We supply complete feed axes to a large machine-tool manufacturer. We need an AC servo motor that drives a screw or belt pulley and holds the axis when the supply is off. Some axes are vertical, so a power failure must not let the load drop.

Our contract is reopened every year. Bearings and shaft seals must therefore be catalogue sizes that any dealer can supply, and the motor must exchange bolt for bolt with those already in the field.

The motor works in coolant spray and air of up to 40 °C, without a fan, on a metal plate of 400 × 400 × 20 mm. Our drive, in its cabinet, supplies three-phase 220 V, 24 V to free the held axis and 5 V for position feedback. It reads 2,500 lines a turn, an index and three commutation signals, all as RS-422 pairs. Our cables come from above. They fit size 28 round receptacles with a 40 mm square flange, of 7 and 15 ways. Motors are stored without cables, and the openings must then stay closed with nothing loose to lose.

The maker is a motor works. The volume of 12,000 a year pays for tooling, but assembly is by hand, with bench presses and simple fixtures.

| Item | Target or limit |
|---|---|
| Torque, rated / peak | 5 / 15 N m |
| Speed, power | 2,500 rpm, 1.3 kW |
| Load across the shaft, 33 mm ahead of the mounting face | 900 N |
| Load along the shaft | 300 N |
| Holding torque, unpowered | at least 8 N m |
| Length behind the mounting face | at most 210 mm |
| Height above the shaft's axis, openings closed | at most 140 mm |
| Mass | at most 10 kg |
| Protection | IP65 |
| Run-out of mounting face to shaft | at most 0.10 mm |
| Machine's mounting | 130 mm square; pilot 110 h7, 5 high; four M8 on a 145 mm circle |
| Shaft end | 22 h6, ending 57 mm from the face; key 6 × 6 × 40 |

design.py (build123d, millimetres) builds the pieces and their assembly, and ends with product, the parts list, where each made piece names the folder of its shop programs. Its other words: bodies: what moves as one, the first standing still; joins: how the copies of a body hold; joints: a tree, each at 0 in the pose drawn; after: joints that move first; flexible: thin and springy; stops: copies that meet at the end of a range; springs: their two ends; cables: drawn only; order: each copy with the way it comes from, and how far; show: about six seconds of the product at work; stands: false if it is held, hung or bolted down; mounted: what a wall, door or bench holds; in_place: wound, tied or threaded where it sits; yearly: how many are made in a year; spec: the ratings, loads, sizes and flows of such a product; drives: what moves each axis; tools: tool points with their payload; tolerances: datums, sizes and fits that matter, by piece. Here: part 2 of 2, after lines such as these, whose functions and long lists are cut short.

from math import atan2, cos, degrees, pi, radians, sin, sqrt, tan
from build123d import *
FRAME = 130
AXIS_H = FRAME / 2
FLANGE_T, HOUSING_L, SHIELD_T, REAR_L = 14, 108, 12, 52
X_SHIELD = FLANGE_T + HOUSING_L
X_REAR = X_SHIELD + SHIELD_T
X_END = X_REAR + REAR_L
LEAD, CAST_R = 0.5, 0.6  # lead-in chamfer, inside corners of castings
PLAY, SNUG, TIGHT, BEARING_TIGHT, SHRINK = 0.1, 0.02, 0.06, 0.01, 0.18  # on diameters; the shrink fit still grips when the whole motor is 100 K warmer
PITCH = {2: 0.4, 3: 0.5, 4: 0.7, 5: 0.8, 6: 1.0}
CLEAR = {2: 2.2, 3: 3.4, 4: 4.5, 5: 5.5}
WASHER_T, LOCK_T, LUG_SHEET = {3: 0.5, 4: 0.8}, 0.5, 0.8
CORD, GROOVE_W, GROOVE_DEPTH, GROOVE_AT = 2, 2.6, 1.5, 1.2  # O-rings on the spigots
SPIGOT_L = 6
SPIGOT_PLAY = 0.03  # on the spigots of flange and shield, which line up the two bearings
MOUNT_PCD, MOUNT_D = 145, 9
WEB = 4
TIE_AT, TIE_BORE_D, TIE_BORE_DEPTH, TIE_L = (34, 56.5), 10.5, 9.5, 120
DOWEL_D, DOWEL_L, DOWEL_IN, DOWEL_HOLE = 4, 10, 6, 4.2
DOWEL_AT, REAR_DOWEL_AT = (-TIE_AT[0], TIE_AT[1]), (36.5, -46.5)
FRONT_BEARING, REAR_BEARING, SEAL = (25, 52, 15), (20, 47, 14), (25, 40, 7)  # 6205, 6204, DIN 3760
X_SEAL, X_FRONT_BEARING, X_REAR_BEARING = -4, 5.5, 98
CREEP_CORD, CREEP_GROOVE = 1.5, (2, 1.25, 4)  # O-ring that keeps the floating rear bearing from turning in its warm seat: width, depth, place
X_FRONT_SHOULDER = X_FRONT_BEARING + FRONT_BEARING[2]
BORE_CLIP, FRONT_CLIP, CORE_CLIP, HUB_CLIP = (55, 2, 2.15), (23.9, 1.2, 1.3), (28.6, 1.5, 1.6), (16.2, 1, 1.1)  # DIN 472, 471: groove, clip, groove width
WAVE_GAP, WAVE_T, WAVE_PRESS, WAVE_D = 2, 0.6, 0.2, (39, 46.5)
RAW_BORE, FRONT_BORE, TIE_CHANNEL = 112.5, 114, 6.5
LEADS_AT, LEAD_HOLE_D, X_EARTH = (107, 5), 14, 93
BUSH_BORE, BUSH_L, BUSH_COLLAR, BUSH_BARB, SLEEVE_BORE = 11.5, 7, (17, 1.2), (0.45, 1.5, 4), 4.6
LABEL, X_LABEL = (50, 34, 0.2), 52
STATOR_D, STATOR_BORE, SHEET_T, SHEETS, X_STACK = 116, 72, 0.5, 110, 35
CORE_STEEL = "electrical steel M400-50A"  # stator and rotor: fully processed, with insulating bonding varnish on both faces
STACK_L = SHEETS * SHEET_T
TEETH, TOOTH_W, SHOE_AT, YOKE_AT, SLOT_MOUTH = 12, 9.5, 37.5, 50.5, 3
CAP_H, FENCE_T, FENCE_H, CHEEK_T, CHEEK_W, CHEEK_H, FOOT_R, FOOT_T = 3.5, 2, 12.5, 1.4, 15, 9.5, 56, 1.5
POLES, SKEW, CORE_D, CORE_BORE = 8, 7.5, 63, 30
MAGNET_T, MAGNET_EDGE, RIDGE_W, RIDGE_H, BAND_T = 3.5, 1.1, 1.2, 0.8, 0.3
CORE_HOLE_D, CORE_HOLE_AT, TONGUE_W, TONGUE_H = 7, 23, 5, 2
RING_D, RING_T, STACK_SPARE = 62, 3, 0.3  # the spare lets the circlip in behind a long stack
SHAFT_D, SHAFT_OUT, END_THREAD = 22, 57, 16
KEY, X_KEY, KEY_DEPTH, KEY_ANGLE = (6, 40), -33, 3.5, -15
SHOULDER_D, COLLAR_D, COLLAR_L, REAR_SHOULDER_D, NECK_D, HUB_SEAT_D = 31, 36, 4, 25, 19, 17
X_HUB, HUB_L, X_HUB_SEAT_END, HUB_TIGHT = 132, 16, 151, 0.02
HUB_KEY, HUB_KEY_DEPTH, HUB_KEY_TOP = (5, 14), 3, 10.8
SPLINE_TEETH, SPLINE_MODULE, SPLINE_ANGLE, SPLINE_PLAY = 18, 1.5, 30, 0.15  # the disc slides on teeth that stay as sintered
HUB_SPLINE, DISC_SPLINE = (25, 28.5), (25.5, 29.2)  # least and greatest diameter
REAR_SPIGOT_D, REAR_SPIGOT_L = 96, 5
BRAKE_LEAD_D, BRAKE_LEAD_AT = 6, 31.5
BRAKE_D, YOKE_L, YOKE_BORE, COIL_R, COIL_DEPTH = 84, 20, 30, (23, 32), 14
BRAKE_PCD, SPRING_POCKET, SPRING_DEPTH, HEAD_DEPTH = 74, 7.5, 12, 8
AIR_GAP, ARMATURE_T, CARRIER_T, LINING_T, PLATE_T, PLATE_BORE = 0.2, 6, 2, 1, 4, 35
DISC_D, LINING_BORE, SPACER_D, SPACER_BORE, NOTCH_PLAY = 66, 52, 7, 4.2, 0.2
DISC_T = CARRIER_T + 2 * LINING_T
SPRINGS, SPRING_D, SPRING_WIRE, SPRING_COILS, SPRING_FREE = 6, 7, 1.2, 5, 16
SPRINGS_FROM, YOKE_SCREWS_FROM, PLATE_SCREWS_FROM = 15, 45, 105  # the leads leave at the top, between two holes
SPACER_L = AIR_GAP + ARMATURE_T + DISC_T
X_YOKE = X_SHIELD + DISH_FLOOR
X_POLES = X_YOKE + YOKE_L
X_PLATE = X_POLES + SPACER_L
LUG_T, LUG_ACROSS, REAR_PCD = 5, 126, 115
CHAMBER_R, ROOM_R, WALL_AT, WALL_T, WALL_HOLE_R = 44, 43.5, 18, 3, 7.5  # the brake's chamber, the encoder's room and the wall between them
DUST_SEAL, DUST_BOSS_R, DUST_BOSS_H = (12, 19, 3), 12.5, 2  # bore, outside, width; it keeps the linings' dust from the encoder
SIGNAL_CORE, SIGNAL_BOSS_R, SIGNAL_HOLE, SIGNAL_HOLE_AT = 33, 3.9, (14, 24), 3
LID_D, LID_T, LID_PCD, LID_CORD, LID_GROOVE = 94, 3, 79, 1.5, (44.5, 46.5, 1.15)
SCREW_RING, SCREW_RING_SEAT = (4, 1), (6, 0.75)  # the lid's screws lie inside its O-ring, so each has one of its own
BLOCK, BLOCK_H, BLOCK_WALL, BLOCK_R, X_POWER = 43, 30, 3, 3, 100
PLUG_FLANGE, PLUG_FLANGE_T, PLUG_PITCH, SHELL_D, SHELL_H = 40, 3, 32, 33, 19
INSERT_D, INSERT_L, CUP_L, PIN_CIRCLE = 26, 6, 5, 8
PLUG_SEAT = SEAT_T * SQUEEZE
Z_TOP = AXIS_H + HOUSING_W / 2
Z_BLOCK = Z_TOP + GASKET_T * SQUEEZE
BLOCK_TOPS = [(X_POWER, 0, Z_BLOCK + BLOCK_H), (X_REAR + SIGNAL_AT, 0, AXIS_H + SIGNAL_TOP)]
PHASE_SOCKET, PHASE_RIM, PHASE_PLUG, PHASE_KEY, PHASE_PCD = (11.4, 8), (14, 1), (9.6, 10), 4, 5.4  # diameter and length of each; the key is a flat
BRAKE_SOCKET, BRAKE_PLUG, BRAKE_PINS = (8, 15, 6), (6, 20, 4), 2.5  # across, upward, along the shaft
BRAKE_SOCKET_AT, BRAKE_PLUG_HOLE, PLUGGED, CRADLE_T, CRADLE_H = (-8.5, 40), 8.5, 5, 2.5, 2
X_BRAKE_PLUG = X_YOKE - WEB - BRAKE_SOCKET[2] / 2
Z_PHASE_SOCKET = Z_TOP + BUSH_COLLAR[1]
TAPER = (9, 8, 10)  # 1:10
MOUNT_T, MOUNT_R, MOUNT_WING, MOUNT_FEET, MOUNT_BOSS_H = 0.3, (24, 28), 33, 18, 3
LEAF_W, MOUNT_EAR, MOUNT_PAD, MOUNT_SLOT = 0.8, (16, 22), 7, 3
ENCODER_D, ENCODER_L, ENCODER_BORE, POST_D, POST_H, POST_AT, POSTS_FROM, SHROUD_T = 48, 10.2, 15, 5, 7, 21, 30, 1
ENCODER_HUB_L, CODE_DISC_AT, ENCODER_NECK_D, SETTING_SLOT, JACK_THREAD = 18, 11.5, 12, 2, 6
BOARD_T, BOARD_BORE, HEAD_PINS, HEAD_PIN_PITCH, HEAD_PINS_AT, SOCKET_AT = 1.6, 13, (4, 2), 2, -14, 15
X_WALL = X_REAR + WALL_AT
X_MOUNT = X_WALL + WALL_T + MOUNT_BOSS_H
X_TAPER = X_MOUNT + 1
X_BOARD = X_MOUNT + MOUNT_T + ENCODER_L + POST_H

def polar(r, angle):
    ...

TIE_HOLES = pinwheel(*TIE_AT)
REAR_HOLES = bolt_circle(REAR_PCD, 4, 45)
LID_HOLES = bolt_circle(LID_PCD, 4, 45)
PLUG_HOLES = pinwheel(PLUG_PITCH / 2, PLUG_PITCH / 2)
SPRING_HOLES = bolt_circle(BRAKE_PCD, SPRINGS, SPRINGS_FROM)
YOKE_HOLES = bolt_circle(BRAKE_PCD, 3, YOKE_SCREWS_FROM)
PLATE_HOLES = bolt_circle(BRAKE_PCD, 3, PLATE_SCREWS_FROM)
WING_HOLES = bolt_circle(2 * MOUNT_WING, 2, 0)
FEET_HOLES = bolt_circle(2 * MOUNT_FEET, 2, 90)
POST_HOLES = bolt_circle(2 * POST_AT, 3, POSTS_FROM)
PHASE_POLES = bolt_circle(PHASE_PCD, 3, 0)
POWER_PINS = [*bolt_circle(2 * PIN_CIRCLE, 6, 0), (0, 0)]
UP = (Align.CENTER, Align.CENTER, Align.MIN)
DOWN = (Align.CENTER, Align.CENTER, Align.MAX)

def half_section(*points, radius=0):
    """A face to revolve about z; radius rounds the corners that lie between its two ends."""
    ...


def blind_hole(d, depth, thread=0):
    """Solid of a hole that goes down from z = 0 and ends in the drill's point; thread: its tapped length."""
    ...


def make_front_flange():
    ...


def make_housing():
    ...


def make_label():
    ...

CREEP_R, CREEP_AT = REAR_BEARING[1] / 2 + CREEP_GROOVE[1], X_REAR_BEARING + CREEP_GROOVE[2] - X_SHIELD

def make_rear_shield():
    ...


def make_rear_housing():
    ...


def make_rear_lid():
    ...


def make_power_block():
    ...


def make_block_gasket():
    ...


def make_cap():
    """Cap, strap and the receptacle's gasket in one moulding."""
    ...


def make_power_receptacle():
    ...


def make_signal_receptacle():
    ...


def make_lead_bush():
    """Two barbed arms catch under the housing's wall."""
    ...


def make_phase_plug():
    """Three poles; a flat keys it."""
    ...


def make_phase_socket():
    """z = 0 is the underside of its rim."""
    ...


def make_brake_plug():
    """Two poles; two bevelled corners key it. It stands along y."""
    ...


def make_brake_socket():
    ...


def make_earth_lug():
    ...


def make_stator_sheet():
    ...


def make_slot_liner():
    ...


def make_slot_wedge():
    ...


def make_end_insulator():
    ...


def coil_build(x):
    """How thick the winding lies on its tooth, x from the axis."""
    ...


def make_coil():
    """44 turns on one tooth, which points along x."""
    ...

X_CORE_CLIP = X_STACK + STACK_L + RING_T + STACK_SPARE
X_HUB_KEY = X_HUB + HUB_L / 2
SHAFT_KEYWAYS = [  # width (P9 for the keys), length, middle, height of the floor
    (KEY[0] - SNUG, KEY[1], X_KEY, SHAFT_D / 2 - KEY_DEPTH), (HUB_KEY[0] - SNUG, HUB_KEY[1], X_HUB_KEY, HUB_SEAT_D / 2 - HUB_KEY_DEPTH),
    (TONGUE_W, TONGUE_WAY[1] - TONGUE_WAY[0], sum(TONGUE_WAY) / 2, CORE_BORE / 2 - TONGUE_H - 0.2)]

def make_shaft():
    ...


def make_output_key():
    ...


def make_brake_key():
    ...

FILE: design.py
def make_rotor_sheet():
    """The tongue stands half the skew off a pole, so a sheet turned over gives the second magnet ring."""
    with BuildPart() as sheet:
        with BuildSketch():
            Circle(CORE_D / 2)
            with PolarLocations(CORE_D / 2, POLES, 180 / POLES + SKEW / 2):
                Rectangle(2 * RIDGE_H, RIDGE_W)
            Circle(CORE_BORE / 2, mode=Mode.SUBTRACT)
            with Locations((0, CORE_BORE / 2)):
                RectangleRounded(TONGUE_W - 0.1, 2 * TONGUE_H, 0.4)
            with PolarLocations(CORE_HOLE_AT, POLES, 180 / POLES):
                Circle(CORE_HOLE_D / 2, mode=Mode.SUBTRACT)
        extrude(amount=SHEET_T)
    return sheet.part


def make_magnet():
    r, half = CORE_D / 2, 180 / POLES - 1.3
    with BuildPart() as magnet:
        with BuildSketch():
            with BuildLine():
                inner = ThreePointArc(polar(r, -half), (r, 0), polar(r, half))
                crown = ThreePointArc(polar(r + MAGNET_EDGE, -half), (r + MAGNET_T, 0), polar(r + MAGNET_EDGE, half))
                Line(inner @ 0, crown @ 0)
                Line(inner @ 1, crown @ 1)
            make_face()
        extrude(amount=STACK_L / 2, dir=(0, 0, 1))
    return magnet.part


def ring(bore, outside, length, lead=0):
    with BuildPart() as piece:
        Cylinder(outside / 2, length, align=UP)
        Hole(bore / 2)
        if lead:
            chamfer(piece.edges().filter_by(GeomType.CIRCLE), lead)
    return piece.part


def make_rotor_band():
    return ring(CORE_D + 2 * MAGNET_T, CORE_D + 2 * (MAGNET_T + BAND_T), STACK_L)


def make_balance_ring():
    return ring(CORE_BORE, RING_D, RING_T, 0.3)


# ---------------------------------------------------------------- bearings and seals
def bearing_ring(size, outer):
    """The outer ring is drawn with its seals and its row of balls, which runs in the inner ring's groove."""
    bore, outside, width = size
    split_d, ball_r = bore + (outside - bore) / 3 - 0.1, 0.11 * (outside - bore)
    with BuildPart() as race:
        add(ring(split_d + 0.3, outside, width, 0.3) if outer else ring(bore, split_d - 0.3, width, 0.3))
        with Locations((0, 0, width / 2)):
            Torus((bore + outside) / 4, ball_r if outer else ball_r + 0.02, mode=Mode.ADD if outer else Mode.SUBTRACT)
    return race.part


def make_lip_seal():
    lip, case, width = SEAL[0] / 2, SEAL[1] / 2, SEAL[2]
    with BuildPart() as seal:
        revolve(half_section((case, 0), (case, width), (case - 1.5, width), (case - 1.5, 2.5), (lip + 2.5, 2.5), (lip + 2, width - 1), (lip + 0.8, width - 1), (lip - 0.2, width - 2),
                             (lip + 1, 2), (lip + 1, 0), (lip + 2.5, 0), (lip + 3, 1), (case - 2.5, 1), (case - 2, 0)), Axis.Z)
    return seal.part


def make_dust_seal():
    """Its springless lip leans toward the brake."""
    lip, case, width = DUST_SEAL[0] / 2, DUST_SEAL[1] / 2, DUST_SEAL[2]
    with BuildPart() as seal:
        revolve(half_section((case, 0), (case, width), (lip + 0.8, width), (lip - 0.2, 0.6), (lip + 0.6, 0.2), (lip + 1.5, width - 1), (case - 1, width - 1), (case - 1, 0)), Axis.Z)
    return seal.part


def circlip(groove_d, thickness, width):
    """width is positive for a shaft and negative for a bore."""
    inner, outer = sorted((groove_d / 2, groove_d / 2 + width))
    with BuildPart() as clip:
        with BuildSketch():
            Circle(outer)
            Circle(inner, mode=Mode.SUBTRACT)
            Rectangle(abs(width), groove_d, align=(Align.CENTER, Align.MAX), mode=Mode.SUBTRACT)
            with Locations((0, -groove_d / 2 - width * 0.8)), GridLocations(2.2 * abs(width), 0, 2, 1):  # eyes for the pliers
                Circle(abs(width) * 0.55)
                Circle(abs(width) * 0.25, mode=Mode.SUBTRACT)
        extrude(amount=thickness)
    return clip.part


def make_wave_washer():
    reach, step = WAVE_D[1] / 2, WAVE_D[1] / 4.4
    low, high = -WAVE_PRESS / 2, WAVE_GAP + WAVE_PRESS / 2 - WAVE_T
    wave = [(k * step, low if k % 2 else high) for k in range(-3, 4)]
    with BuildPart() as washer:
        with BuildSketch(Plane.XZ):
            with BuildLine():
                under = Spline(*wave, tangents=[(1, 0), (1, 0)])
                over = Spline(*[(x, z + WAVE_T) for x, z in wave], tangents=[(1, 0), (1, 0)])
                Line(under @ 0, over @ 0)
                Line(under @ 1, over @ 1)
            make_face()
        extrude(amount=reach + 1, both=True)
        Cylinder(reach, 4 * WAVE_GAP, mode=Mode.INTERSECT)
        Cylinder(WAVE_D[0] / 2, 4 * WAVE_GAP, mode=Mode.SUBTRACT)
    return washer.part


def o_ring(bore, cord):
    with BuildPart() as seal:
        Torus((bore + cord) / 2, cord / 2)
    return seal.part


# ---------------------------------------------------------------- brake
PLATE_THREAD, PLATE_DRILL = 8.5, 10.5


def make_brake_yoke():
    with BuildPart() as yoke:
        add(ring(YOKE_BORE, BRAKE_D - PLAY, YOKE_L, LEAD))
        with BuildSketch(Plane.XY.offset(YOKE_L)):
            Circle(COIL_R[1])
            Circle(COIL_R[0], mode=Mode.SUBTRACT)
        extrude(amount=-COIL_DEPTH, mode=Mode.SUBTRACT)
        with Locations((0, 0, YOKE_L)):
            with Locations(*SPRING_HOLES):
                Hole(SPRING_POCKET / 2, SPRING_DEPTH)
            with Locations(*YOKE_HOLES):
                CounterBoreHole(CLEAR[4] / 2, SPRING_POCKET / 2, HEAD_DEPTH)
            with Locations(*PLATE_HOLES):
                add(blind_hole(4, PLATE_DRILL, PLATE_THREAD), mode=Mode.SUBTRACT)
            with Locations((0, BRAKE_LEAD_AT)):
                Hole(BRAKE_LEAD_D / 2)
    return yoke.part


def make_brake_coil():
    return ring(2 * COIL_R[0] + 0.4, 2 * COIL_R[1] - 0.4, COIL_DEPTH - 0.5)


def make_brake_armature():
    with BuildPart() as armature:
        with BuildSketch() as outline:
            Circle(BRAKE_D / 2)
            with PolarLocations(BRAKE_PCD / 2 + 5, 3, PLATE_SCREWS_FROM):  # the spacers take the torque in these notches
                SlotCenterToCenter(10, SPACER_D + NOTCH_PLAY, mode=Mode.SUBTRACT)
            fillet(outline.vertices().filter_by(lambda v: v.X**2 + v.Y**2 > (BRAKE_D / 2 - 0.1) ** 2 and abs(v.Y) > 0.1), 2)
            Circle(YOKE_BORE / 2, mode=Mode.SUBTRACT)
        extrude(amount=ARMATURE_T)
    return armature.part


def spline_outline(least, greatest, play=0):
    """Corners of a spline with straight flanks; play widens each tooth. A tooth lies over the keyway."""
    pitch_r, slope = SPLINE_TEETH * SPLINE_MODULE / 2, tan(radians(SPLINE_ANGLE))
    half_tooth = lambda r: degrees((pi * SPLINE_MODULE / 4 + play / 2 - (r - pitch_r) * slope) / r)
    tooth = [(least / 2, -1), (greatest / 2, -1), (greatest / 2, 1), (least / 2, 1)]
    return [polar(r, 360 * (k + 0.5) / SPLINE_TEETH + side * half_tooth(r)) for k in range(SPLINE_TEETH) for r, side in tooth]


def make_friction_disc():
    """The steel carrier of the two linings, which slides on the hub's spline."""
    with BuildPart() as disc:
        with BuildSketch():
            Circle(DISC_D / 2)
            Polygon(*spline_outline(*DISC_SPLINE, SPLINE_PLAY), align=None, mode=Mode.SUBTRACT)
        extrude(amount=CARRIER_T)
    return disc.part


def make_brake_lining():
    return ring(LINING_BORE, DISC_D, LINING_T)


def make_brake_plate():
    with BuildPart() as plate:
        add(ring(PLATE_BORE, BRAKE_D, PLATE_T))
        with Locations((0, 0, PLATE_T)), Locations(*PLATE_HOLES):
            CounterSinkHole(CLEAR[4] / 2, 2.24 * 4 / 2, counter_sink_angle=90)
    return plate.part


def make_brake_hub(stock=0):
    """Stock is left on each side of bore and keyway."""
    with BuildPart() as hub:
        with BuildSketch():
            Polygon(*spline_outline(*HUB_SPLINE), align=None)
            Circle(HUB_SEAT_D / 2 - stock, mode=Mode.SUBTRACT)
            Rectangle(HUB_KEY[0] - 2 * stock, HUB_KEY_TOP, align=(Align.CENTER, Align.MIN), mode=Mode.SUBTRACT)
        extrude(amount=HUB_L)
    return hub.part


def make_brake_spring():
    return ring(SPRING_D - 2 * SPRING_WIRE, SPRING_D, SPRING_DEPTH + AIR_GAP)


def make_brake_spacer():
    return ring(SPACER_BORE, SPACER_D, SPACER_L, 0.2)


# ---------------------------------------------------------------- encoder
def make_spring_mount():
    """A stiff frame between two crossed pairs of leaves: the encoder follows the shaft's run-out, and can't turn."""
    ear_in, ear_out = MOUNT_EAR
    with BuildPart() as mount:
        with BuildSketch() as outline:
            Circle(MOUNT_R[1])
            Rectangle(2 * MOUNT_R[1] + 1, 2 * ear_out)
            with GridLocations(0, ear_in + ear_out, 1, 2):
                Rectangle(2 * MOUNT_WING + LEAF_W, ear_out - ear_in)
            Circle(MOUNT_R[0], mode=Mode.SUBTRACT)
            with Locations(*FEET_HOLES):  # the leaves of the encoder's feet give along y
                Rectangle(sum(MOUNT_R) - MOUNT_FEET / 2, LEAF_W)
                Circle(MOUNT_PAD / 2)
            with Locations(*WING_HOLES):  # those of the wings give along x
                Rectangle(LEAF_W, 2 * ear_in)
                SlotCenterToCenter(MOUNT_SLOT, MOUNT_PAD - 1, rotation=90)
            fillet(outline.vertices().filter_by(lambda v: abs(v.Y) > MOUNT_SLOT and abs(v.X) > LEAF_W), 0.5)
            with Locations(*FEET_HOLES):
                Circle(CLEAR[3] / 2, mode=Mode.SUBTRACT)
            with Locations(*WING_HOLES):  # slots, to trim the encoder's zero
                SlotCenterToCenter(MOUNT_SLOT, CLEAR[3], rotation=90, mode=Mode.SUBTRACT)
        extrude(amount=MOUNT_T)
    return mount.part


def make_encoder_body():
    """Base with its own bearings, posts for the board, and a shroud that closes the disc's room up to the board."""
    top = ENCODER_L + POST_H
    with BuildPart() as body:
        with Locations((0, 0, 1)):
            Cylinder(ENCODER_D / 2, ENCODER_L - 1, align=UP)
        with Locations(*FEET_HOLES):
            Cylinder(3.5, 1, align=UP)
        with Locations((0, 0, ENCODER_L)), Locations(*POST_HOLES):
            Cylinder(POST_D / 2, POST_H, align=UP)
        with Locations((0, 0, ENCODER_L)):
            add(ring(ENCODER_D - 2 * SHROUD_T, ENCODER_D, POST_H - 0.2))
        Hole(ENCODER_BORE / 2)
        with Locations(*FEET_HOLES):
            Cylinder(3 / 2, 8, align=UP, mode=Mode.SUBTRACT)
        with Locations((0, 0, top)), Locations(*POST_HOLES):
            Cylinder(2 / 2, 6, align=DOWN, mode=Mode.SUBTRACT)
    return body.part


def make_read_head():
    """It sits on the lowest post and reaches over the code disc; its pins are soldered into the board."""
    with BuildPart() as head:
        with Locations((0, -POST_AT)):
            Box(11, 4, POST_H, align=UP)
        with Locations((0, HEAD_PINS_AT - 2.5, POST_H)):
            Box(11, 11, 3.5, align=DOWN)
        with Locations((0, HEAD_PINS_AT, POST_H)), GridLocations(HEAD_PIN_PITCH, HEAD_PIN_PITCH, *HEAD_PINS):
            Cylinder(0.3, BOARD_T + 1, align=UP)
        with Locations((0, -POST_AT)):
            Hole(POST_D / 2)
        Cylinder(ENCODER_D / 2 - SHROUD_T - PLAY, 4 * POST_H, mode=Mode.INTERSECT)
    return head.part


def make_encoder_hub():
    """Taper-bored hub with the glass code disc; z = 0 is the large end of the taper. A forked key turns it by its two slots
    while the encoder is set to the magnets, and a jacking screw in its thread lifts it off the taper."""
    r, neck, disc = ENCODER_BORE / 2 - 0.1, ENCODER_NECK_D / 2, CODE_DISC_AT
    bore = lambda z: (TAPER[0] - (TAPER[0] - TAPER[1]) * z / TAPER[2]) / 2
    with BuildPart() as hub:
        revolve(half_section((bore(1), 1), (r, 1), (r, disc - 1.5), (10, disc - 1.5), (10, disc), (18, disc), (18, disc + 1), (neck, disc + 1), (neck, ENCODER_HUB_L),
                             (JACK_THREAD / 2, ENCODER_HUB_L), (JACK_THREAD / 2, TAPER[2] + 1), (bore(TAPER[2] + 1), TAPER[2] + 1)), Axis.Z)
        with Locations((0, 0, ENCODER_HUB_L)), PolarLocations(neck, 2):
            Box(3, SETTING_SLOT, SETTING_SLOT, align=DOWN, mode=Mode.SUBTRACT)
    return hub.part


def make_encoder_board():
    with BuildPart() as board:
        with BuildSketch():
            Circle(ENCODER_D / 2)
            Circle(BOARD_BORE / 2, mode=Mode.SUBTRACT)
            with Locations(*POST_HOLES):
                Circle(CLEAR[2] / 2, mode=Mode.SUBTRACT)
            with Locations((0, HEAD_PINS_AT)), GridLocations(HEAD_PIN_PITCH, HEAD_PIN_PITCH, *HEAD_PINS):
                Circle(0.4, mode=Mode.SUBTRACT)
        extrude(amount=BOARD_T)
    return board.part


def make_encoder_socket():
    """JST GH, 15 ways, side entry; the mouth faces +y."""
    with BuildPart() as socket:
        Box(22, 4.2, 4.3, align=UP)
        with Locations((0, 0.6, 0.6)):
            Box(19.2, 3, 3.1, align=UP, mode=Mode.SUBTRACT)
    return socket.part


def make_encoder_plug():
    with BuildPart() as plug:
        with Locations((0, 1.9, 0.6)):
            Box(19.2, 5.6, 3.1, align=UP)
        with Locations((0, 3.6, 3.7)):  # latch
            Box(7, 2.2, 1.2, align=UP)
    return plug.part


# ---------------------------------------------------------------- standard fasteners; z = 0 bears on the work
def shank(d, length):
    return [(0, -length), (d / 2 - 0.12 * d, -length), (d / 2, 0.12 * d - length)]


def cap_screw(d, length):
    head, socket = {3: (5.5, 2.5), 4: (7, 3), 5: (8.5, 4)}[d]
    with BuildPart() as screw:
        revolve(half_section(*shank(d, length), (d / 2, 0), (head / 2, 0), (head / 2, 0.9 * d), (head / 2 - 0.1 * d, d), (0, d)), Axis.Z)
        with BuildSketch(Plane.XY.offset(d)):
            RegularPolygon(socket / 2, 6, major_radius=False)
        extrude(amount=-0.55 * d, mode=Mode.SUBTRACT)
    return screw.part


def countersunk_screw(d, length):
    with BuildPart() as screw:
        revolve(half_section(*shank(d, length), (d / 2, -0.62 * d), (1.12 * d, 0), (0, 0)), Axis.Z)
        with BuildSketch():
            RegularPolygon({3: 2, 4: 2.5}[d] / 2, 6, major_radius=False)
        extrude(amount=-0.44 * d, mode=Mode.SUBTRACT)
    return screw.part


def pan_screw(d, length):
    head, height = {2: 4, 3: 5.6}[d], 0.8 * d
    with BuildPart() as screw:
        revolve(half_section(*shank(d, length), (d / 2, 0), (head / 2, 0), (head / 2, 0.45 * height), (0.3 * head, height), (0, height)), Axis.Z)
        with BuildSketch(Plane.XY.offset(height)):
            Rectangle(d, 0.22 * d)
            Rectangle(0.22 * d, d)
        extrude(amount=-0.6 * height, mode=Mode.SUBTRACT)
    return screw.part


def make_dowel():
    with BuildPart() as dowel:
        Cylinder(DOWEL_D / 2, DOWEL_L, align=UP)
        chamfer(dowel.edges().filter_by(GeomType.CIRCLE), 0.4)
    return dowel.part


# ---------------------------------------------------------------- assembly
AXIS = Plane((0, 0, AXIS_H), x_dir=(0, 1, 0), z_dir=(1, 0, 0)).location
OVER = Rot(0, 180, 0)
X_MIDDLE = X_STACK + STACK_L / 2
GROOVE_MIDDLE = GROOVE_AT + GROOVE_W / 2
PLUG_TOP = PLUG_SEAT + PLUG_FLANGE_T


def at(x, place=(0, 0), turn=0):
    """A place on the frame: x along the axis, and a point of the cross-section."""
    return AXIS * Pos(*place, x) * Rot(0, 0, turn)


def on_shaft(x, turn=0):
    return at(x, turn=KEY_ANGLE + turn)


def point(x, place=(0, 0)):
    return [x, place[0], AXIS_H + place[1]]


if __name__ == "__main__":
    stator_sheet, rotor_sheet, magnet, coil, liner = make_stator_sheet(), make_rotor_sheet(), make_magnet(), make_coil(), make_slot_liner()
    insulator, balance_ring, cap, dowel, spring, spacer = make_end_insulator(), make_balance_ring(), make_cap(), make_dowel(), make_brake_spring(), make_brake_spacer()
    tie_screw, rear_screw, yoke_screw, power_screw, signal_screw = cap_screw(5, TIE_L), cap_screw(4, 12), cap_screw(4, 20), cap_screw(3, 40), cap_screw(3, 10)
    plate_screw, lid_screw, mount_screw, board_screw = countersunk_screw(4, 20), countersunk_screw(3, 10), pan_screw(3, 6), pan_screw(2, 6)
    washer_3, washer_4, lock_washer, screw_ring = ring(3.2, 7, WASHER_T[3]), ring(4.3, 9, WASHER_T[4]), ring(4.3, 9, LOCK_T), o_ring(*SCREW_RING)
    wedge, lining = make_slot_wedge(), make_brake_lining()
    power, signal = (Pos(*top) for top in BLOCK_TOPS)
    assembly = Compound(children=[
        at(0) * make_front_flange(),  # Front flange-1
        at(FLANGE_T) * make_housing(),  # Housing-1
        at(X_SHIELD) * make_rear_shield(),  # Rear shield-1
        at(X_REAR) * make_rear_housing(),  # Rear housing-1
        at(X_END - LID_T) * make_rear_lid(),  # Rear lid-1
        Pos(X_LABEL, 0, Z_TOP) * make_label(),  # Label-1
        *[at(TIE_BORE_DEPTH, p) * OVER * tie_screw for p in TIE_HOLES],  # Tie screw
        *[at(x, p) * dowel for x, p in [(FLANGE_T - DOWEL_IN, DOWEL_AT), (X_SHIELD + DOWEL_IN - DOWEL_L, DOWEL_AT), (X_REAR - DOWEL_IN, REAR_DOWEL_AT)]],  # Dowel
        *[at(X_REAR + LUG_T, p) * washer_4 for p in REAR_HOLES],  # Rear washer
        *[at(X_REAR + LUG_T + WASHER_T[4], p) * rear_screw for p in REAR_HOLES],  # Rear screw
        *[at(X_END, p) * lid_screw for p in LID_HOLES],  # Lid screw
        at(FLANGE_T + GROOVE_MIDDLE) * o_ring(FRONT_BORE - 2 * GROOVE_DEPTH, CORD),  # Flange O-ring-1
        at(X_SHIELD - GROOVE_MIDDLE) * o_ring(STATOR_D - 2 * GROOVE_DEPTH, CORD),  # Shield O-ring-1
        at(X_REAR - GROOVE_MIDDLE) * o_ring(REAR_SPIGOT_D - 2 * GROOVE_DEPTH, CORD),  # Rear O-ring-1
        at(X_END - LID_T - LID_GROOVE[2] / 2) * o_ring(2 * LID_GROOVE[0], LID_CORD),  # Lid O-ring-1
        *[at(X_END - LID_T + SCREW_RING_SEAT[1] / 2, p) * screw_ring for p in LID_HOLES],  # Screw O-ring
        at(X_SEAL) * make_lip_seal(),  # Lip seal-1
        at(X_WALL + LEAD) * make_dust_seal(),  # Dust seal-1
        at(X_SHIELD + CREEP_AT + CREEP_GROOVE[0] / 2) * o_ring(REAR_BEARING[1] - 0.5, CREEP_CORD),  # Bearing O-ring-1
        at(X_FRONT_BEARING) * bearing_ring(FRONT_BEARING, True),  # Front bearing outer-1
        at(X_REAR_BEARING) * bearing_ring(REAR_BEARING, True),  # Rear bearing outer-1
        at(X_FRONT_SHOULDER) * circlip(*BORE_CLIP[:2], -4.7),  # Bearing circlip-1
        at(X_REAR_BEARING + REAR_BEARING[2]) * make_wave_washer(),  # Wave washer-1
        *[at(X_STACK + k * SHEET_T) * stator_sheet for k in range(SHEETS)],  # Stator sheet
        *[at(X_MIDDLE, turn=(k + 0.5) * 360 / TEETH) * liner for k in range(TEETH)],  # Slot liner
        *[place * insulator for place in (at(X_STACK) * OVER, at(X_STACK + STACK_L))],  # End insulator
        *[at(X_MIDDLE, turn=k * 360 / TEETH) * coil for k in range(TEETH)],  # Coil
        *[at(X_MIDDLE, turn=(k + 0.5) * 360 / TEETH) * wedge for k in range(TEETH)],  # Slot wedge
        on_shaft(0) * make_shaft(),  # Shaft-1
        on_shaft(X_KEY) * Pos(0, SHAFT_KEYWAYS[0][3]) * make_output_key(),  # Output key-1
        *[(on_shaft(X_STACK + k * SHEET_T) if k < SHEETS / 2 else on_shaft(X_STACK + (k + 1) * SHEET_T) * OVER) * rotor_sheet for k in range(SHEETS)],  # Rotor sheet
        *[on_shaft(x, k * 360 / POLES + skew) * magnet for x, skew in [(X_STACK, SKEW / 2), (X_MIDDLE, -SKEW / 2)] for k in range(POLES)],  # Magnet
        on_shaft(X_STACK) * make_rotor_band(),  # Rotor band-1
        *[on_shaft(x) * balance_ring for x in (X_STACK - RING_T, X_STACK + STACK_L)],  # Balance ring
        on_shaft(X_CORE_CLIP) * circlip(*CORE_CLIP[:2], 3.5),  # Core circlip-1
        on_shaft(X_FRONT_BEARING) * bearing_ring(FRONT_BEARING, False),  # Front bearing inner-1
        on_shaft(X_REAR_BEARING) * bearing_ring(REAR_BEARING, False),  # Rear bearing inner-1
        on_shaft(X_FRONT_BEARING - FRONT_CLIP[1]) * circlip(*FRONT_CLIP[:2], 3),  # Shaft circlip-1
        on_shaft(X_HUB_KEY) * Pos(0, SHAFT_KEYWAYS[1][3]) * make_brake_key(),  # Brake key-1
        on_shaft(X_HUB) * make_brake_hub(),  # Brake hub-1
        on_shaft(X_HUB + HUB_L) * circlip(*HUB_CLIP[:2], 2.3),  # Hub circlip-1
        on_shaft(X_PLATE - LINING_T - CARRIER_T) * make_friction_disc(),  # Friction disc-1
        *[on_shaft(x) * lining for x in (X_PLATE - DISC_T, X_PLATE - LINING_T)],  # Brake lining
        at(X_YOKE) * make_brake_yoke(),  # Brake yoke-1
        at(X_POLES - COIL_DEPTH) * make_brake_coil(),  # Brake coil-1
        *[at(X_POLES - HEAD_DEPTH, p) * yoke_screw for p in YOKE_HOLES],  # Yoke screw
        *[at(X_POLES - SPRING_DEPTH, p) * spring for p in SPRING_HOLES],  # Brake spring
        *[at(X_POLES, p) * spacer for p in PLATE_HOLES],  # Brake spacer
        at(X_POLES + AIR_GAP) * make_brake_armature(),  # Brake armature-1
        at(X_PLATE) * make_brake_plate(),  # Brake plate-1
        *[at(X_PLATE + PLATE_T, p) * plate_screw for p in PLATE_HOLES],  # Plate screw
        on_shaft(X_TAPER) * make_encoder_hub(),  # Encoder hub-1
        on_shaft(X_TAPER + ENCODER_HUB_L) * lock_washer,  # Lock washer-1
        on_shaft(X_TAPER + ENCODER_HUB_L + LOCK_T) * cap_screw(4, 16),  # Centre bolt-1
        at(X_MOUNT) * make_spring_mount(),  # Spring mount-1
        at(X_MOUNT + MOUNT_T) * make_encoder_body(),  # Encoder body-1
        at(X_BOARD - POST_H) * make_read_head(),  # Read head-1
        *[place * mount_screw for place in [*(at(X_MOUNT, p) * OVER for p in FEET_HOLES), *(at(X_MOUNT + MOUNT_T, p) for p in WING_HOLES)]],  # Mount screw
        at(X_BOARD) * make_encoder_board(),  # Encoder board-1
        *[at(X_BOARD + BOARD_T, p) * board_screw for p in POST_HOLES],  # Board screw
        at(X_BOARD + BOARD_T, (0, SOCKET_AT)) * make_encoder_socket(),  # Encoder socket-1
        at(X_BOARD + BOARD_T, (0, SOCKET_AT)) * make_encoder_plug(),  # Encoder plug-1
        at(X_YOKE - WEB, (0, BRAKE_LEAD_AT)) * ring(SLEEVE_BORE, BRAKE_LEAD_D - PLAY, WEB + YOKE_L - COIL_DEPTH),  # Lead grommet-1
        Pos(*LEADS_AT, Z_TOP) * make_lead_bush(),  # Lead bush-1
        Pos(*LEADS_AT, Z_PHASE_SOCKET) * make_phase_socket(),  # Phase socket-1
        Pos(*LEADS_AT, Z_PHASE_SOCKET + PHASE_RIM[1] - PLUGGED) * make_phase_plug(),  # Phase plug-1
        at(X_BRAKE_PLUG, BRAKE_SOCKET_AT) * make_brake_socket(),  # Brake socket-1
        at(X_BRAKE_PLUG, BRAKE_SOCKET_AT) * Pos(0, BRAKE_SOCKET[1] - PLUGGED) * make_brake_plug(),  # Brake plug-1
        Pos(X_EARTH, 0, Z_TOP) * make_earth_lug(),  # Earth lug-1
        Pos(X_EARTH, 0, Z_TOP + LUG_SHEET) * lock_washer,  # Lock washer-2
        Pos(X_EARTH, 0, Z_TOP + LUG_SHEET + LOCK_T) * cap_screw(4, 6),  # Earth screw-1
        Pos(X_POWER, 0, Z_TOP) * make_block_gasket(),  # Block gasket-1
        Pos(X_POWER, 0, Z_BLOCK) * make_power_block(),  # Power block-1
        *[top * cap for top in (power, signal)],  # Cap
        power * Pos(0, 0, PLUG_SEAT) * make_power_receptacle(),  # Power receptacle-1
        signal * Pos(0, 0, PLUG_SEAT) * make_signal_receptacle(),  # Signal receptacle-1
        *[top * Pos(*p, PLUG_TOP) * washer_3 for top in (power, signal) for p in PLUG_HOLES],  # Connector washer
        *[power * Pos(*p, PLUG_TOP + WASHER_T[3]) * power_screw for p in PLUG_HOLES],  # Power screw

        *[signal * Pos(*p, PLUG_TOP + WASHER_T[3]) * signal_screw for p in PLUG_HOLES],  # Signal screw
    ])


# ---------------------------------------------------------------- product
def copies(name, count, first=1):
    return [f"{name}-{k}" for k in range(first, first + count)]


def made(name, material, finish, **more):
    return {name: {"folder": name.lower().replace(" ", "_"), "material": material, "finish": finish, **more}}


def tapped(d, places, z0, z1):
    return [{"male": False, "d": d, "pitch": PITCH[d], "from": [*p, z0], "to": [*p, z1]} for p in places]


def fitted(size, *places):
    return {"features": [{"at": [d / 2, 0, z], "size": size} for d, z in places]}


def put(names, way, travel):
    return {"put": names if isinstance(names, list) else [names], "from": list(way), "travel": travel}


def wire(d, colour, *way):
    return {"d": d, "finish": colour + " plastic", "through": [["frame", list(place), list(heading)] for place, heading in way]}


FRONT, REAR, ABOVE, BELOW = (-1, 0, 0), (1, 0, 0), (0, 0, 1), (0, 0, -1)
BLACK, ENCODER = "black paint", "optical encoder 48 mm, 2500 lines with index and UVW, 5 V, rated to 105 C, taper 9 mm 1:10"
STATOR_SHEETS, ROTOR_SHEETS = copies("Stator sheet", SHEETS), copies("Rotor sheet", SHEETS)
HALF = SHEETS // 2


def outward(angle):
    return point(0, polar(1, angle))[:2] + [sin(radians(angle))]


def around(angle):
    return outward(angle + 90)


# Tooth k carries coil k + 1. Every third coil belongs to one phase; the first three after the side take the leads.
X_LINKS, LINK_R, LEAD_R = 104.5, (40.5, 43.5, 46.5), 46
Z_CUPS = BLOCK_TOPS[0][2] + PLUG_SEAT - INSERT_L - CUP_L
Z_PHASE_PLUG = Z_PHASE_SOCKET + PHASE_RIM[1] - PLUGGED + PHASE_PLUG[1]
Z_BRAKE_SOCKET = AXIS_H + BRAKE_SOCKET_AT[1]
Z_BRAKE_PLUG = Z_BRAKE_SOCKET + BRAKE_SOCKET[1] - PLUGGED + BRAKE_PLUG[1]


def cup(pin):
    return (X_POWER + POWER_PINS[pin][0], POWER_PINS[pin][1], Z_CUPS), BELOW


def phase_pole(pole, z):
    return (LEADS_AT[0] + PHASE_POLES[pole][0], LEADS_AT[1] + PHASE_POLES[pole][1], z), BELOW


def brake_pole(side, z):
    return (X_BRAKE_PLUG, BRAKE_SOCKET_AT[0] + side * BRAKE_PINS / 2, z), BELOW


def coil_end(angle, r, heading):
    return point(X_STACK + STACK_L + CAP_H + coil_build(r), polar(r, angle)), heading


def link(start, end, r, colour):
    """A sleeved link that runs behind the coil ends, from one coil to another."""
    turn = 1 if end > start else -1
    run = [(point(X_LINKS, polar(r, a)), [turn * v for v in around(a)]) for a in (start + 10 * turn, (start + end) / 2, end - 10 * turn)]
    return wire(1.2, colour, coil_end(start, r, REAR), *run, coil_end(end, r, FRONT))


PHASES = [  # colour, first coil, pin of the receptacle, pole of the plug, and where the lead is laced: x, radius, angle
    ("red", 30, 0, 0, [(110, 48, 72), (107.5, 46, 45)]), ("yellow", 60, 1, 1, [(106, 49, 75)]), ("blue", 90, 6, 2, [])]
PHASE_TAILS = [wire(2.2, colour, cup(pin), phase_pole(pole, Z_PHASE_PLUG)) for colour, _, pin, pole, _ in PHASES]
PHASE_LEADS = [wire(2.2, colour, phase_pole(pole, Z_PHASE_SOCKET - PHASE_SOCKET[1]), *[(point(x, polar(r, a)), around(a + 180)) for x, r, a in laced], coil_end(angle, LEAD_R, FRONT))
               for colour, angle, _, pole, laced in PHASES]
COIL_LINKS = [link(angle + 90 * k + 3, angle + 90 * k + 87, r, colour) for (colour, angle, *_), r in zip(PHASES, LINK_R) for k in range(3)]
STAR_POINT = [link(-57, -33, 49, "black"), link(-27, -3, 49, "black")]
BRAKE_PAIR = [("brown", 5, 1), ("white", 4, -1)]  # colour, pin of the receptacle, side
BRAKE_TAILS = [wire(1.4, colour, cup(pin), brake_pole(side, Z_BRAKE_PLUG)) for colour, pin, side in BRAKE_PAIR]
BRAKE_LEADS = [wire(1.4, colour, brake_pole(side, Z_BRAKE_SOCKET), (point(X_YOKE - WEB, (0.8 * side, BRAKE_LEAD_AT - 1)), REAR),
                    (point(X_POLES - COIL_DEPTH, (0.8 * side, BRAKE_LEAD_AT - 1)), REAR)) for colour, _, side in BRAKE_PAIR]
EARTH_LEAD = wire(2.2, "green", cup(2), ((X_EARTH, 7, Z_TOP + 7), BELOW))
ENCODER_HARNESS = wire(4.5, "grey", (point(X_BOARD + BOARD_T + 2.2, (0, SOCKET_AT + 4.7)), ABOVE), ((BLOCK_TOPS[1][0] + SIGNAL_HOLE_AT + 2, 0, AXIS_H + ROOM_R + 2), (-0.35, 0, 1)),
                       ((BLOCK_TOPS[1][0] + 2, 0, BLOCK_TOPS[1][2] + PLUG_SEAT - INSERT_L - CUP_L), ABOVE))

product = {
    "name": "AC servo motor, 130 mm flange, 5 N m, with brake",
    "yearly": 12000,
    "pieces": {
        **made("Front flange", "aluminium A380", BLACK),  # the mounting face and the pilot's rim stay bare metal
        **made("Housing", "aluminium 6063-T6", BLACK),
        **made("Rear shield", "aluminium A380", BLACK),
        **made("Rear housing", "aluminium A380", BLACK),
        **made("Rear lid", "aluminium 5052-H32", BLACK),
        **made("Power block", "aluminium A380", BLACK),
        **made("Block gasket", "rubber NBR", "black rubber"),
        **made("Cap", "rubber NBR", "black rubber"),
        **made("Label", "PET", "#c8ccd2 plastic"),
        **made("Stator sheet", CORE_STEEL, "steel"),
        **made("End insulator", "PA6-GF30 V0", "#e6dfc8 plastic"),
        **made("Slot wedge", "PA6-GF30 V0", "#e6dfc8 plastic"),
        **made("Shaft", "steel C45", "steel"),
        **made("Rotor sheet", CORE_STEEL, "steel"),
        **made("Balance ring", "aluminium 6061-T6", "aluminium"),
        **made("Brake yoke", "mild steel S235", "zinc steel"),
        **made("Brake armature", "mild steel S235", "blackened steel"),
        **made("Brake plate", "mild steel S235", "blackened steel"),
        **made("Friction disc", "steel C45", "blackened steel"),
        **made("Brake hub", "sintered steel", "steel"),
        **made("Brake spring", "spring steel", "steel"),
        **made("Brake spacer", "free-cutting steel 11SMnPb30", "blackened steel"),
        **made("Spring mount", "stainless spring steel 301", "stainless steel", flexible=True),
        **made("Encoder board", "FR4", "green"),
        "Coil": {"bought": "enamelled copper winding wire 0.9 mm, class F, 44 turns wound on the tooth", "material": "copper", "finish": "copper", "grams": 41},
        "Slot liner": {"bought": "aramid paper slot liner 0.25 mm, class F", "material": "card", "finish": "#e8dcb0 plastic", "grams": 0.6, "flexible": True},
        "Magnet": {"bought": "NdFeB arc magnet N38UH, 27.5 x 23.6 x 3.5, nickel plated", "material": "steel", "finish": "nickel", "grams": 13.5},
        "Rotor band": {"bought": "aramid roving in epoxy, wound 0.3 thick", "material": "fabric", "finish": "#c9a83c plastic", "grams": 5},
        "Brake coil": {"bought": "potted brake solenoid coil 24 V 20 W, class F", "material": "copper", "finish": "copper", "grams": 115},
        "Brake lining": {"bought": f"friction lining ring {DISC_D} x {LINING_BORE} x {LINING_T}, asbestos-free, static friction on steel 0.35 or more, rated to 200 C",
                         "material": "friction lining", "finish": "#5a4632 plastic", "grams": 2.5},
        # Both bearings have C3 play, are sealed (2RS) and greased for life; balls, cage and seals count with the outer ring
        "Front bearing outer": {"bought": "BEARING 6205"}, "Front bearing inner": {"bought": "BEARING 6205"},
        "Rear bearing outer": {"bought": "BEARING 6204"}, "Rear bearing inner": {"bought": "BEARING 6204"},
        "Lip seal": {"bought": "shaft seal DIN 3760 A 25x40x7 NBR", "material": "rubber NBR", "finish": "black rubber", "grams": 9},
        "Dust seal": {"bought": "shaft seal G 12x19x3 FKM, springless, greased", "material": "rubber FKM", "finish": "black rubber", "grams": 1.3},
        "Bearing circlip": {"bought": "circlip DIN 472 52x2", "material": "spring steel", "finish": "blackened steel", "flexible": True},
        "Shaft circlip": {"bought": "circlip DIN 471 25x1.2", "material": "spring steel", "finish": "blackened steel", "flexible": True},
        "Core circlip": {"bought": "circlip DIN 471 30x1.5", "material": "spring steel", "finish": "blackened steel", "flexible": True},
        "Hub circlip": {"bought": "circlip DIN 471 17x1", "material": "spring steel", "finish": "blackened steel", "flexible": True},
        "Wave washer": {"bought": "wave spring washer for a 47 mm bearing, 39 x 46.5 x 0.6, 3.2 high when free, 100 N at 2", "material": "spring steel", "finish": "blackened steel", "flexible": True},
        "Output key": {"bought": "parallel key DIN 6885 A 6x6x40", "material": "steel C45", "finish": "steel"},
        "Brake key": {"bought": "parallel key DIN 6885 A 5x5x14", "material": "steel C45", "finish": "steel"},
        "Flange O-ring": {"bought": "ORING 111x2"}, "Shield O-ring": {"bought": "ORING 113x2"},
        "Rear O-ring": {"bought": "ORING 93x2"}, "Lid O-ring": {"bought": "ORING 89x1.5"}, "Screw O-ring": {"bought": "ORING 4x1"},
        "Bearing O-ring": {"bought": "ORING 46.5x1.5"},
        "Encoder body": {"bought": ENCODER, "material": "aluminium", "finish": "aluminium", "grams": 55,
                         "threads": tapped(3, FEET_HOLES, 0, 8) + tapped(2, POST_HOLES, ENCODER_L + POST_H, ENCODER_L + POST_H - 6)},
        "Read head": {"bought": ENCODER, "material": "PA6", "finish": "black plastic", "grams": 1},
        "Encoder hub": {"bought": ENCODER, "material": "brass", "finish": "brass", "grams": 17, "threads": tapped(JACK_THREAD, [(0, 0)], ENCODER_HUB_L, TAPER[2] + 1)},
        "Encoder socket": {"bought": "JST GH connector, 15 ways, latching", "material": "PA6", "finish": "white plastic", "grams": 0.5},
        "Encoder plug": {"bought": "JST GH connector, 15 ways, latching", "material": "PA6", "finish": "white plastic", "grams": 0.4},
        # Each receptacle is an alloy shell, bare under its flange, with a plastic insert that holds brass pins apart
        "Power receptacle": {"bought": "circular flange connector YD28, 7 pins, 25 A, IP65, inlet for the 220 V phases and the 24 V brake supply", "material": "aluminium", "finish": BLACK, "grams": 42},
        "Signal receptacle": {"bought": "circular flange connector YD28, 15 pins, 5 A, IP65, inlet for the 5 V encoder supply, outlet for its signals", "material": "aluminium", "finish": BLACK, "grams": 40},
        "Lead bush": {"bought": "snap-in cable bush for a 14 mm hole in a 7 mm wall, nylon", "material": "PA6", "finish": "black plastic", "grams": 0.5},
        "Phase socket": {"bought": "keyed connector socket, 3 ways, 15 A 500 V, rated to 125 C", "material": "PA6", "finish": "yellow plastic", "grams": 1.5},
        "Phase plug": {"bought": "keyed connector plug, 3 ways, 15 A 500 V, rated to 125 C", "material": "PA6", "finish": "yellow plastic", "grams": 1.5},
        "Brake socket": {"bought": "keyed connector socket, 2 ways, 2.5 pitch, 3 A, rated to 125 C", "material": "PA6", "finish": "white plastic", "grams": 0.7},
        "Brake plug": {"bought": "keyed connector plug, 2 ways, 2.5 pitch, 3 A, rated to 125 C", "material": "PA6", "finish": "white plastic", "grams": 0.6},
        "Lead grommet": {"bought": "sleeve grommet for a 6 mm hole, 10 long, NBR", "material": "rubber NBR", "finish": "black rubber", "grams": 0.1},
        "Earth lug": {"bought": "ring terminal M4 for 1.5 mm2", "material": "copper", "finish": "tin", "grams": 1},
        # Screws without a lock washer are set in medium-strength thread locker
        "Tie screw": {"bought": f"ISO4762 M5x{TIE_L}", "finish": "zinc steel"},
        "Rear screw": {"bought": "ISO4762 M4x12", "finish": "zinc steel"},
        "Rear washer": {"bought": "ISO7089 M4"},
        "Lid screw": {"bought": "ISO10642 M3x10", "finish": "stainless steel"},
        "Yoke screw": {"bought": "ISO4762 M4x20"},
        "Plate screw": {"bought": "ISO10642 M4x20"},
        "Centre bolt": {"bought": "ISO4762 M4x16", "finish": "stainless steel"},
        "Lock washer": {"bought": "DIN137 M4"},
        "Mount screw": {"bought": "ISO7045 M3x6"},
        "Board screw": {"bought": "ISO7045 M2x6"},
        "Earth screw": {"bought": "ISO4762 M4x6"},
        # 0.7 N m on these eight draws each receptacle down on its four pads, which leave its gasket squeezed by a fifth
        "Power screw": {"bought": "ISO4762 M3x40", "finish": "blackened steel"},
        "Signal screw": {"bought": "ISO4762 M3x10", "finish": "blackened steel"},
        "Connector washer": {"bought": "ISO7089 M3"},
        "Dowel": {"bought": "ISO2338 4x10"},
    },
    "bodies": {
        "frame": ["Front flange-1"],
        # The friction disc turns with the rotor, and also floats along its hub when the brake lifts
        "rotor": ["Shaft-1", "Output key-1", *ROTOR_SHEETS, *copies("Magnet", 2 * POLES), "Rotor band-1", *copies("Balance ring", 2), "Front bearing inner-1", "Rear bearing inner-1",
                  "Shaft circlip-1", "Core circlip-1", "Brake key-1", "Brake hub-1", "Hub circlip-1", "Friction disc-1", *copies("Brake lining", 2),
                  "Encoder hub-1", "Lock washer-1", "Centre bolt-1"],
        "armature": ["Brake armature-1"],
    },
    "joins": [
        *[[a, b, "glue"] for stack in (STATOR_SHEETS, ROTOR_SHEETS[:HALF], ROTOR_SHEETS[HALF:]) for a, b in zip(stack, stack[1:])],  # bonding varnish
        *[[sheet, "Housing-1", "press"] for sheet in STATOR_SHEETS],  # shrunk in as one stack, the housing at 180 C
        *[[sheet, "Shaft-1", "press"] for sheet in ROTOR_SHEETS],
        ["End insulator-1", STATOR_SHEETS[0], "glue"], ["End insulator-2", STATOR_SHEETS[-1], "glue"],  # impregnating varnish
        *[[liner, STATOR_SHEETS[HALF], "glue"] for liner in copies("Slot liner", TEETH)],
        *[[wedge, liner, "glue"] for wedge, liner in zip(copies("Slot wedge", TEETH), copies("Slot liner", TEETH))],  # impregnating varnish
        *[[coil, insulator, "tie"] for coil in copies("Coil", TEETH) for insulator in copies("End insulator", 2)],
        *[[magnet, ROTOR_SHEETS[HALF // 2 + HALF * (k // POLES)], "glue"] for k, magnet in enumerate(copies("Magnet", 2 * POLES))],
        *[["Rotor band-1", magnet, "tie"] for magnet in copies("Magnet", 2 * POLES)],
        *[[piece, "Shaft-1", "press"] for piece in ("Balance ring-1", "Balance ring-2", "Front bearing inner-1", "Rear bearing inner-1", "Output key-1", "Brake key-1", "Brake hub-1")],
        ["Front bearing outer-1", "Front flange-1", "press"],  # with retaining compound, which holds it when the flange is hot
        *[[lining, "Friction disc-1", "glue"] for lining in copies("Brake lining", 2)],  # hot-bonded, then ground to thickness as a pair
        *[[clip, "Shaft-1", "snap"] for clip in ("Shaft circlip-1", "Core circlip-1", "Hub circlip-1")], ["Bearing circlip-1", "Front flange-1", "snap"],
        # Seals, dowels and plugs are drawn at their nominal sizes, and are sold with their interference
        ["Lip seal-1", "Front flange-1", "press"], ["Dowel-1", "Front flange-1", "press"], ["Dowel-2", "Rear shield-1", "press"], ["Dowel-3", "Rear shield-1", "press"],
        ["Dust seal-1", "Rear housing-1", "press"], ["Phase plug-1", "Phase socket-1", "press"], ["Brake plug-1", "Brake socket-1", "press"],
        ["Phase socket-1", "Lead bush-1", "glue"], ["Brake socket-1", "Rear shield-1", "glue"],  # class F epoxy
        ["Lead bush-1", "Housing-1", "snap"], ["Lead grommet-1", "Brake yoke-1", "glue"],
        ["Brake coil-1", "Brake yoke-1", "glue"], ["Label-1", "Housing-1", "glue"], *[[part, "Encoder board-1", "solder"] for part in ("Encoder socket-1", "Read head-1")],
    ],
    "joints": [
        {"name": "brake", "type": "slide", "on": "frame", "moves": "armature", "at": point(X_POLES + AIR_GAP), "axis": REAR, "range": [-AIR_GAP, 0]},
        {"name": "shaft", "type": "hinge", "on": "frame", "moves": "rotor", "at": point(0), "axis": REAR, "after": {"brake": -AIR_GAP}},
    ],
    "stops": [{"joint": "brake", "at": -AIR_GAP, "between": ["Brake armature-1", "Brake yoke-1"]}, {"joint": "brake", "at": 0, "between": ["Brake armature-1", "Brake lining-1"]}],
    "springs": [{"copy": name, "from": ["frame", point(X_POLES - SPRING_DEPTH, p)], "to": ["armature", point(X_POLES + AIR_GAP, p)]}
                for name, p in zip(copies("Brake spring", SPRINGS), SPRING_HOLES)],
    # Motor: 4 x 44 turns a phase and 0.77 mWb a tooth give 1.1 N m/A, so 5 A carry 5 N m.
    # Brake: six springs of 82 N on two linings at 29.6 mm, friction 0.35, hold 10.2 N m; spline and notches leave 0.9 degrees of play in all.
    # The coil pulls the armature back with 1,340 N, and still with 660 N against the springs' 480 at 130 C and 21.6 V, across a gap worn to 0.3.
    "drives": [{"joint": "shaft", "by": [STATOR_SHEETS[1], "Magnet-1"], "rated": 5, "peak": 15, "speed": 15000, "brake": True}],
    "tools": [{"on": "Shaft-1", "at": point(X_KEY), "payload_kg": 90}],  # no weight, but a belt's 900 N across the shaft
    # Rails, all from the drive in its cabinet, which also holds the fuses, the overload trip, the stop circuit
    # and the brake's relay with its surge absorber:
    #   U, V, W  220 V, 5 A rated, 15 A peak: power receptacle, three leads of 1 mm2, phase plug and socket, four coils in series each, star point
    #   earth    power receptacle, green lead, ring lug on its own screw on a bare spot of the housing;
    #            the block's bare feet and pads carry it on to the receptacle's shell
    #   brake    24 V, 0.8 A: power receptacle, brown and white leads, brake plug, socket on the shield, through the yoke to the coil
    #   encoder  5 V, 0.2 A: signal receptacle, screened harness, plug, board; A, B, Z, U, V, W return as RS-422 pairs
    # The leads are sleeved and laced to the coil ends. The receptacles come with their tails; 60 mm of each, left for plugging, lie folded in the block
    "cables": [*PHASE_TAILS, *PHASE_LEADS, *COIL_LINKS, *STAR_POINT, *BRAKE_TAILS, *BRAKE_LEADS, EARTH_LEAD, ENCODER_HARNESS],
    "order": [
        {"group": "stator", "steps": [
            {"put": STATOR_SHEETS[:1]}, *[put(sheet, REAR, 5) for sheet in STATOR_SHEETS[1:]],
            put(copies("Slot liner", TEETH), REAR, 60), put("End insulator-1", FRONT, 10), put("End insulator-2", REAR, 10),
            {"put": copies("Coil", TEETH), "in_place": "wound"}, put(copies("Slot wedge", TEETH), REAR, 75)]},
        {"group": "front core", "steps": [{"put": ROTOR_SHEETS[:1]}, *[put(sheet, REAR, 5) for sheet in ROTOR_SHEETS[1:HALF]]]},
        {"group": "rear core", "steps": [{"put": ROTOR_SHEETS[HALF:HALF + 1]}, *[put(sheet, REAR, 5) for sheet in ROTOR_SHEETS[HALF + 1:]]]},
        {"group": "rotor", "steps": [
            {"put": ["Shaft-1"]}, put("Balance ring-1", REAR, 142), put("@front core", REAR, 138), put("@rear core", REAR, 112), put("Balance ring-2", REAR, 82), put("Core circlip-1", REAR, 80),
            *[put(magnet, outward(KEY_ANGLE + k * 360 / POLES + (SKEW if k < POLES else -SKEW) / 2), 10) for k, magnet in enumerate(copies("Magnet", 2 * POLES))],
            {"put": ["Rotor band-1"], "in_place": "wound"}, put(["Rear bearing inner-1", "Rear bearing outer-1"], REAR, 75), put("Brake key-1", outward(90 + KEY_ANGLE), 10),
            # The shaft stands on an anvil for the hub, so no bearing takes the force; the shield and the brake's yoke pass over the hub later
            put("Brake hub-1", REAR, 40), put("Hub circlip-1", REAR, 24)]},
        {"group": "frame", "steps": [{"put": ["Housing-1"]}, put("@stator", REAR, 105), put("Lead bush-1", ABOVE, 10), put("Phase socket-1", ABOVE, 10)]},
        {"group": "brake magnet", "steps": [{"put": ["Brake yoke-1"]}, put("Lead grommet-1", FRONT, 8), put("Brake coil-1", REAR, 15)]},
        {"group": "shield", "steps": [
            {"put": ["Rear shield-1"]}, put("Dowel-2", FRONT, 12), put("Dowel-3", REAR, 12), put("@brake magnet", REAR, 25), put(copies("Yoke screw", 3), REAR, 28),
            put("Brake socket-1", FRONT, 18), put("Shield O-ring-1", FRONT, 25), put("Wave washer-1", FRONT, 22), put("Bearing O-ring-1", FRONT, 10)]},
        {"group": "disc", "steps": [{"put": ["Friction disc-1"]}, put("Brake lining-1", FRONT, 3), put("Brake lining-2", REAR, 3)]},
        {"group": "rear housing", "steps": [{"put": ["Rear housing-1"]}, put("Rear O-ring-1", FRONT, 8), put("Dust seal-1", FRONT, 28)]},
        # The plug belongs to the harness, and is pushed home just before the lid goes on
        {"group": "board", "steps": [{"put": ["Encoder board-1"]}, put(["Encoder socket-1", "Encoder plug-1"], REAR, 5)]},
        {"group": "encoder", "steps": [
            {"put": ["Encoder body-1", "Encoder hub-1", "Read head-1"]}, put("@board", REAR, 8), put(copies("Board screw", 3), REAR, 12),
            put("Spring mount-1", FRONT, 5), put(copies("Mount screw", 2), FRONT, 10)]},
        {"group": "lid", "steps": [{"put": ["Rear lid-1"]}, put(copies("Screw O-ring", 4), FRONT, 3)]},
        {"put": ["Front flange-1"]}, put("Dowel-1", REAR, 12), put("Flange O-ring-1", REAR, 12),
        put(["Front bearing outer-1", "Front bearing inner-1"], REAR, 22), put("Bearing circlip-1", REAR, 8),
        put("@rotor", REAR, 85), put("Shaft circlip-1", FRONT, 65), put("@frame", REAR, 160), put("@shield", REAR, 75), put(copies("Tie screw", 4), FRONT, 135),
        put(copies("Brake spring", SPRINGS), REAR, 15), put("Brake armature-1", REAR, 35),
        # The spacers come in graded sets, 0.02 apart; the set that gives the air gap is taken, and a shorter one makes up for wear
        put(copies("Brake spacer", 3), REAR, 15), put("@disc", REAR, 28), put("Brake plate-1", REAR, 24), put(copies("Plate screw", 3), REAR, 25),
        put("@rear housing", REAR, 45), put(copies("Rear washer", 4), REAR, 50), put(copies("Rear screw", 4), REAR, 62),
        put("@encoder", REAR, 35), put(copies("Mount screw", 2, 3), REAR, 36),
        # With the brake lifted, direct current holds the rotor on a pole; the live encoder's hub is turned to its index, and the centre bolt locks it
        put("Lock washer-1", REAR, 12), put("Centre bolt-1", REAR, 28),
        put("Phase plug-1", ABOVE, 10), put("Brake plug-1", ABOVE, 18),
        put("Earth lug-1", ABOVE, 5), put("Lock washer-2", ABOVE, 10), put("Earth screw-1", ABOVE, 12), put("Block gasket-1", ABOVE, 10), put("Power block-1", ABOVE, 12),
        put(copies("Cap", 2), ABOVE, 5), put("Power receptacle-1", ABOVE, 15), put("Signal receptacle-1", ABOVE, 15),  # the caps are swung aside on their straps and closed last
        put(copies("Connector washer", 8), ABOVE, 5), put(copies("Power screw", 4), ABOVE, 45), put(copies("Signal screw", 4), ABOVE, 25),
        put("Lid O-ring-1", REAR, 6), put("@lid", REAR, 6), put(copies("Lid screw", 4), REAR, 12),
        put("Lip seal-1", FRONT, 62), put("Output key-1", outward(90 + KEY_ANGLE), 8), put("Label-1", ABOVE, 5),
    ],
    "show": [{"move": {"brake": -AIR_GAP}, "seconds": 0.4}, {"move": {"shaft": 90}, "seconds": 0.7}, {"move": {"shaft": -180}, "seconds": 1},
             {"move": {"shaft": 1080}, "seconds": 2.5, "steady": True}, {"move": {"shaft": 720}, "seconds": 1}, {"move": {"brake": 0}, "seconds": 0.4}],
    # The spigots of flange and shield set the shaft square to the mounting face
    "tolerances": {
        "Front flange": fitted("js6", (FRONT_BORE - SPIGOT_PLAY, FLANGE_T + SPIGOT_L - 2 * LEAD)),
        "Rear shield": fitted("js6", (STATOR_D - SPIGOT_PLAY, 2 * LEAD - SPIGOT_L)),
        "Housing": fitted("H7", (FRONT_BORE, SPIGOT_L), (STATOR_D, HOUSING_L - SPIGOT_L)),
    },
    "stands": False,
    "mounted": ["Front flange-1"],
    "spec": {
        "size": [SHAFT_OUT + X_END, FRAME, None],
        "grams": 8500,
        "volts": 220, "watts": 1300, "ip": 65,  # the drive also supplies 24 V to the brake and 5 V to the encoder
        "mates": [["Front flange-1", f"PCD {MOUNT_PCD}"]],
        "loads": [{"on": "Shaft-1", "newtons": 900, "way": BELOW, "at": point(X_KEY)}, {"on": "Shaft-1", "newtons": 300, "way": REAR, "at": point(-SHAFT_OUT)},
                  {"joint": "shaft", "newton_metres": 15}],
    },
}
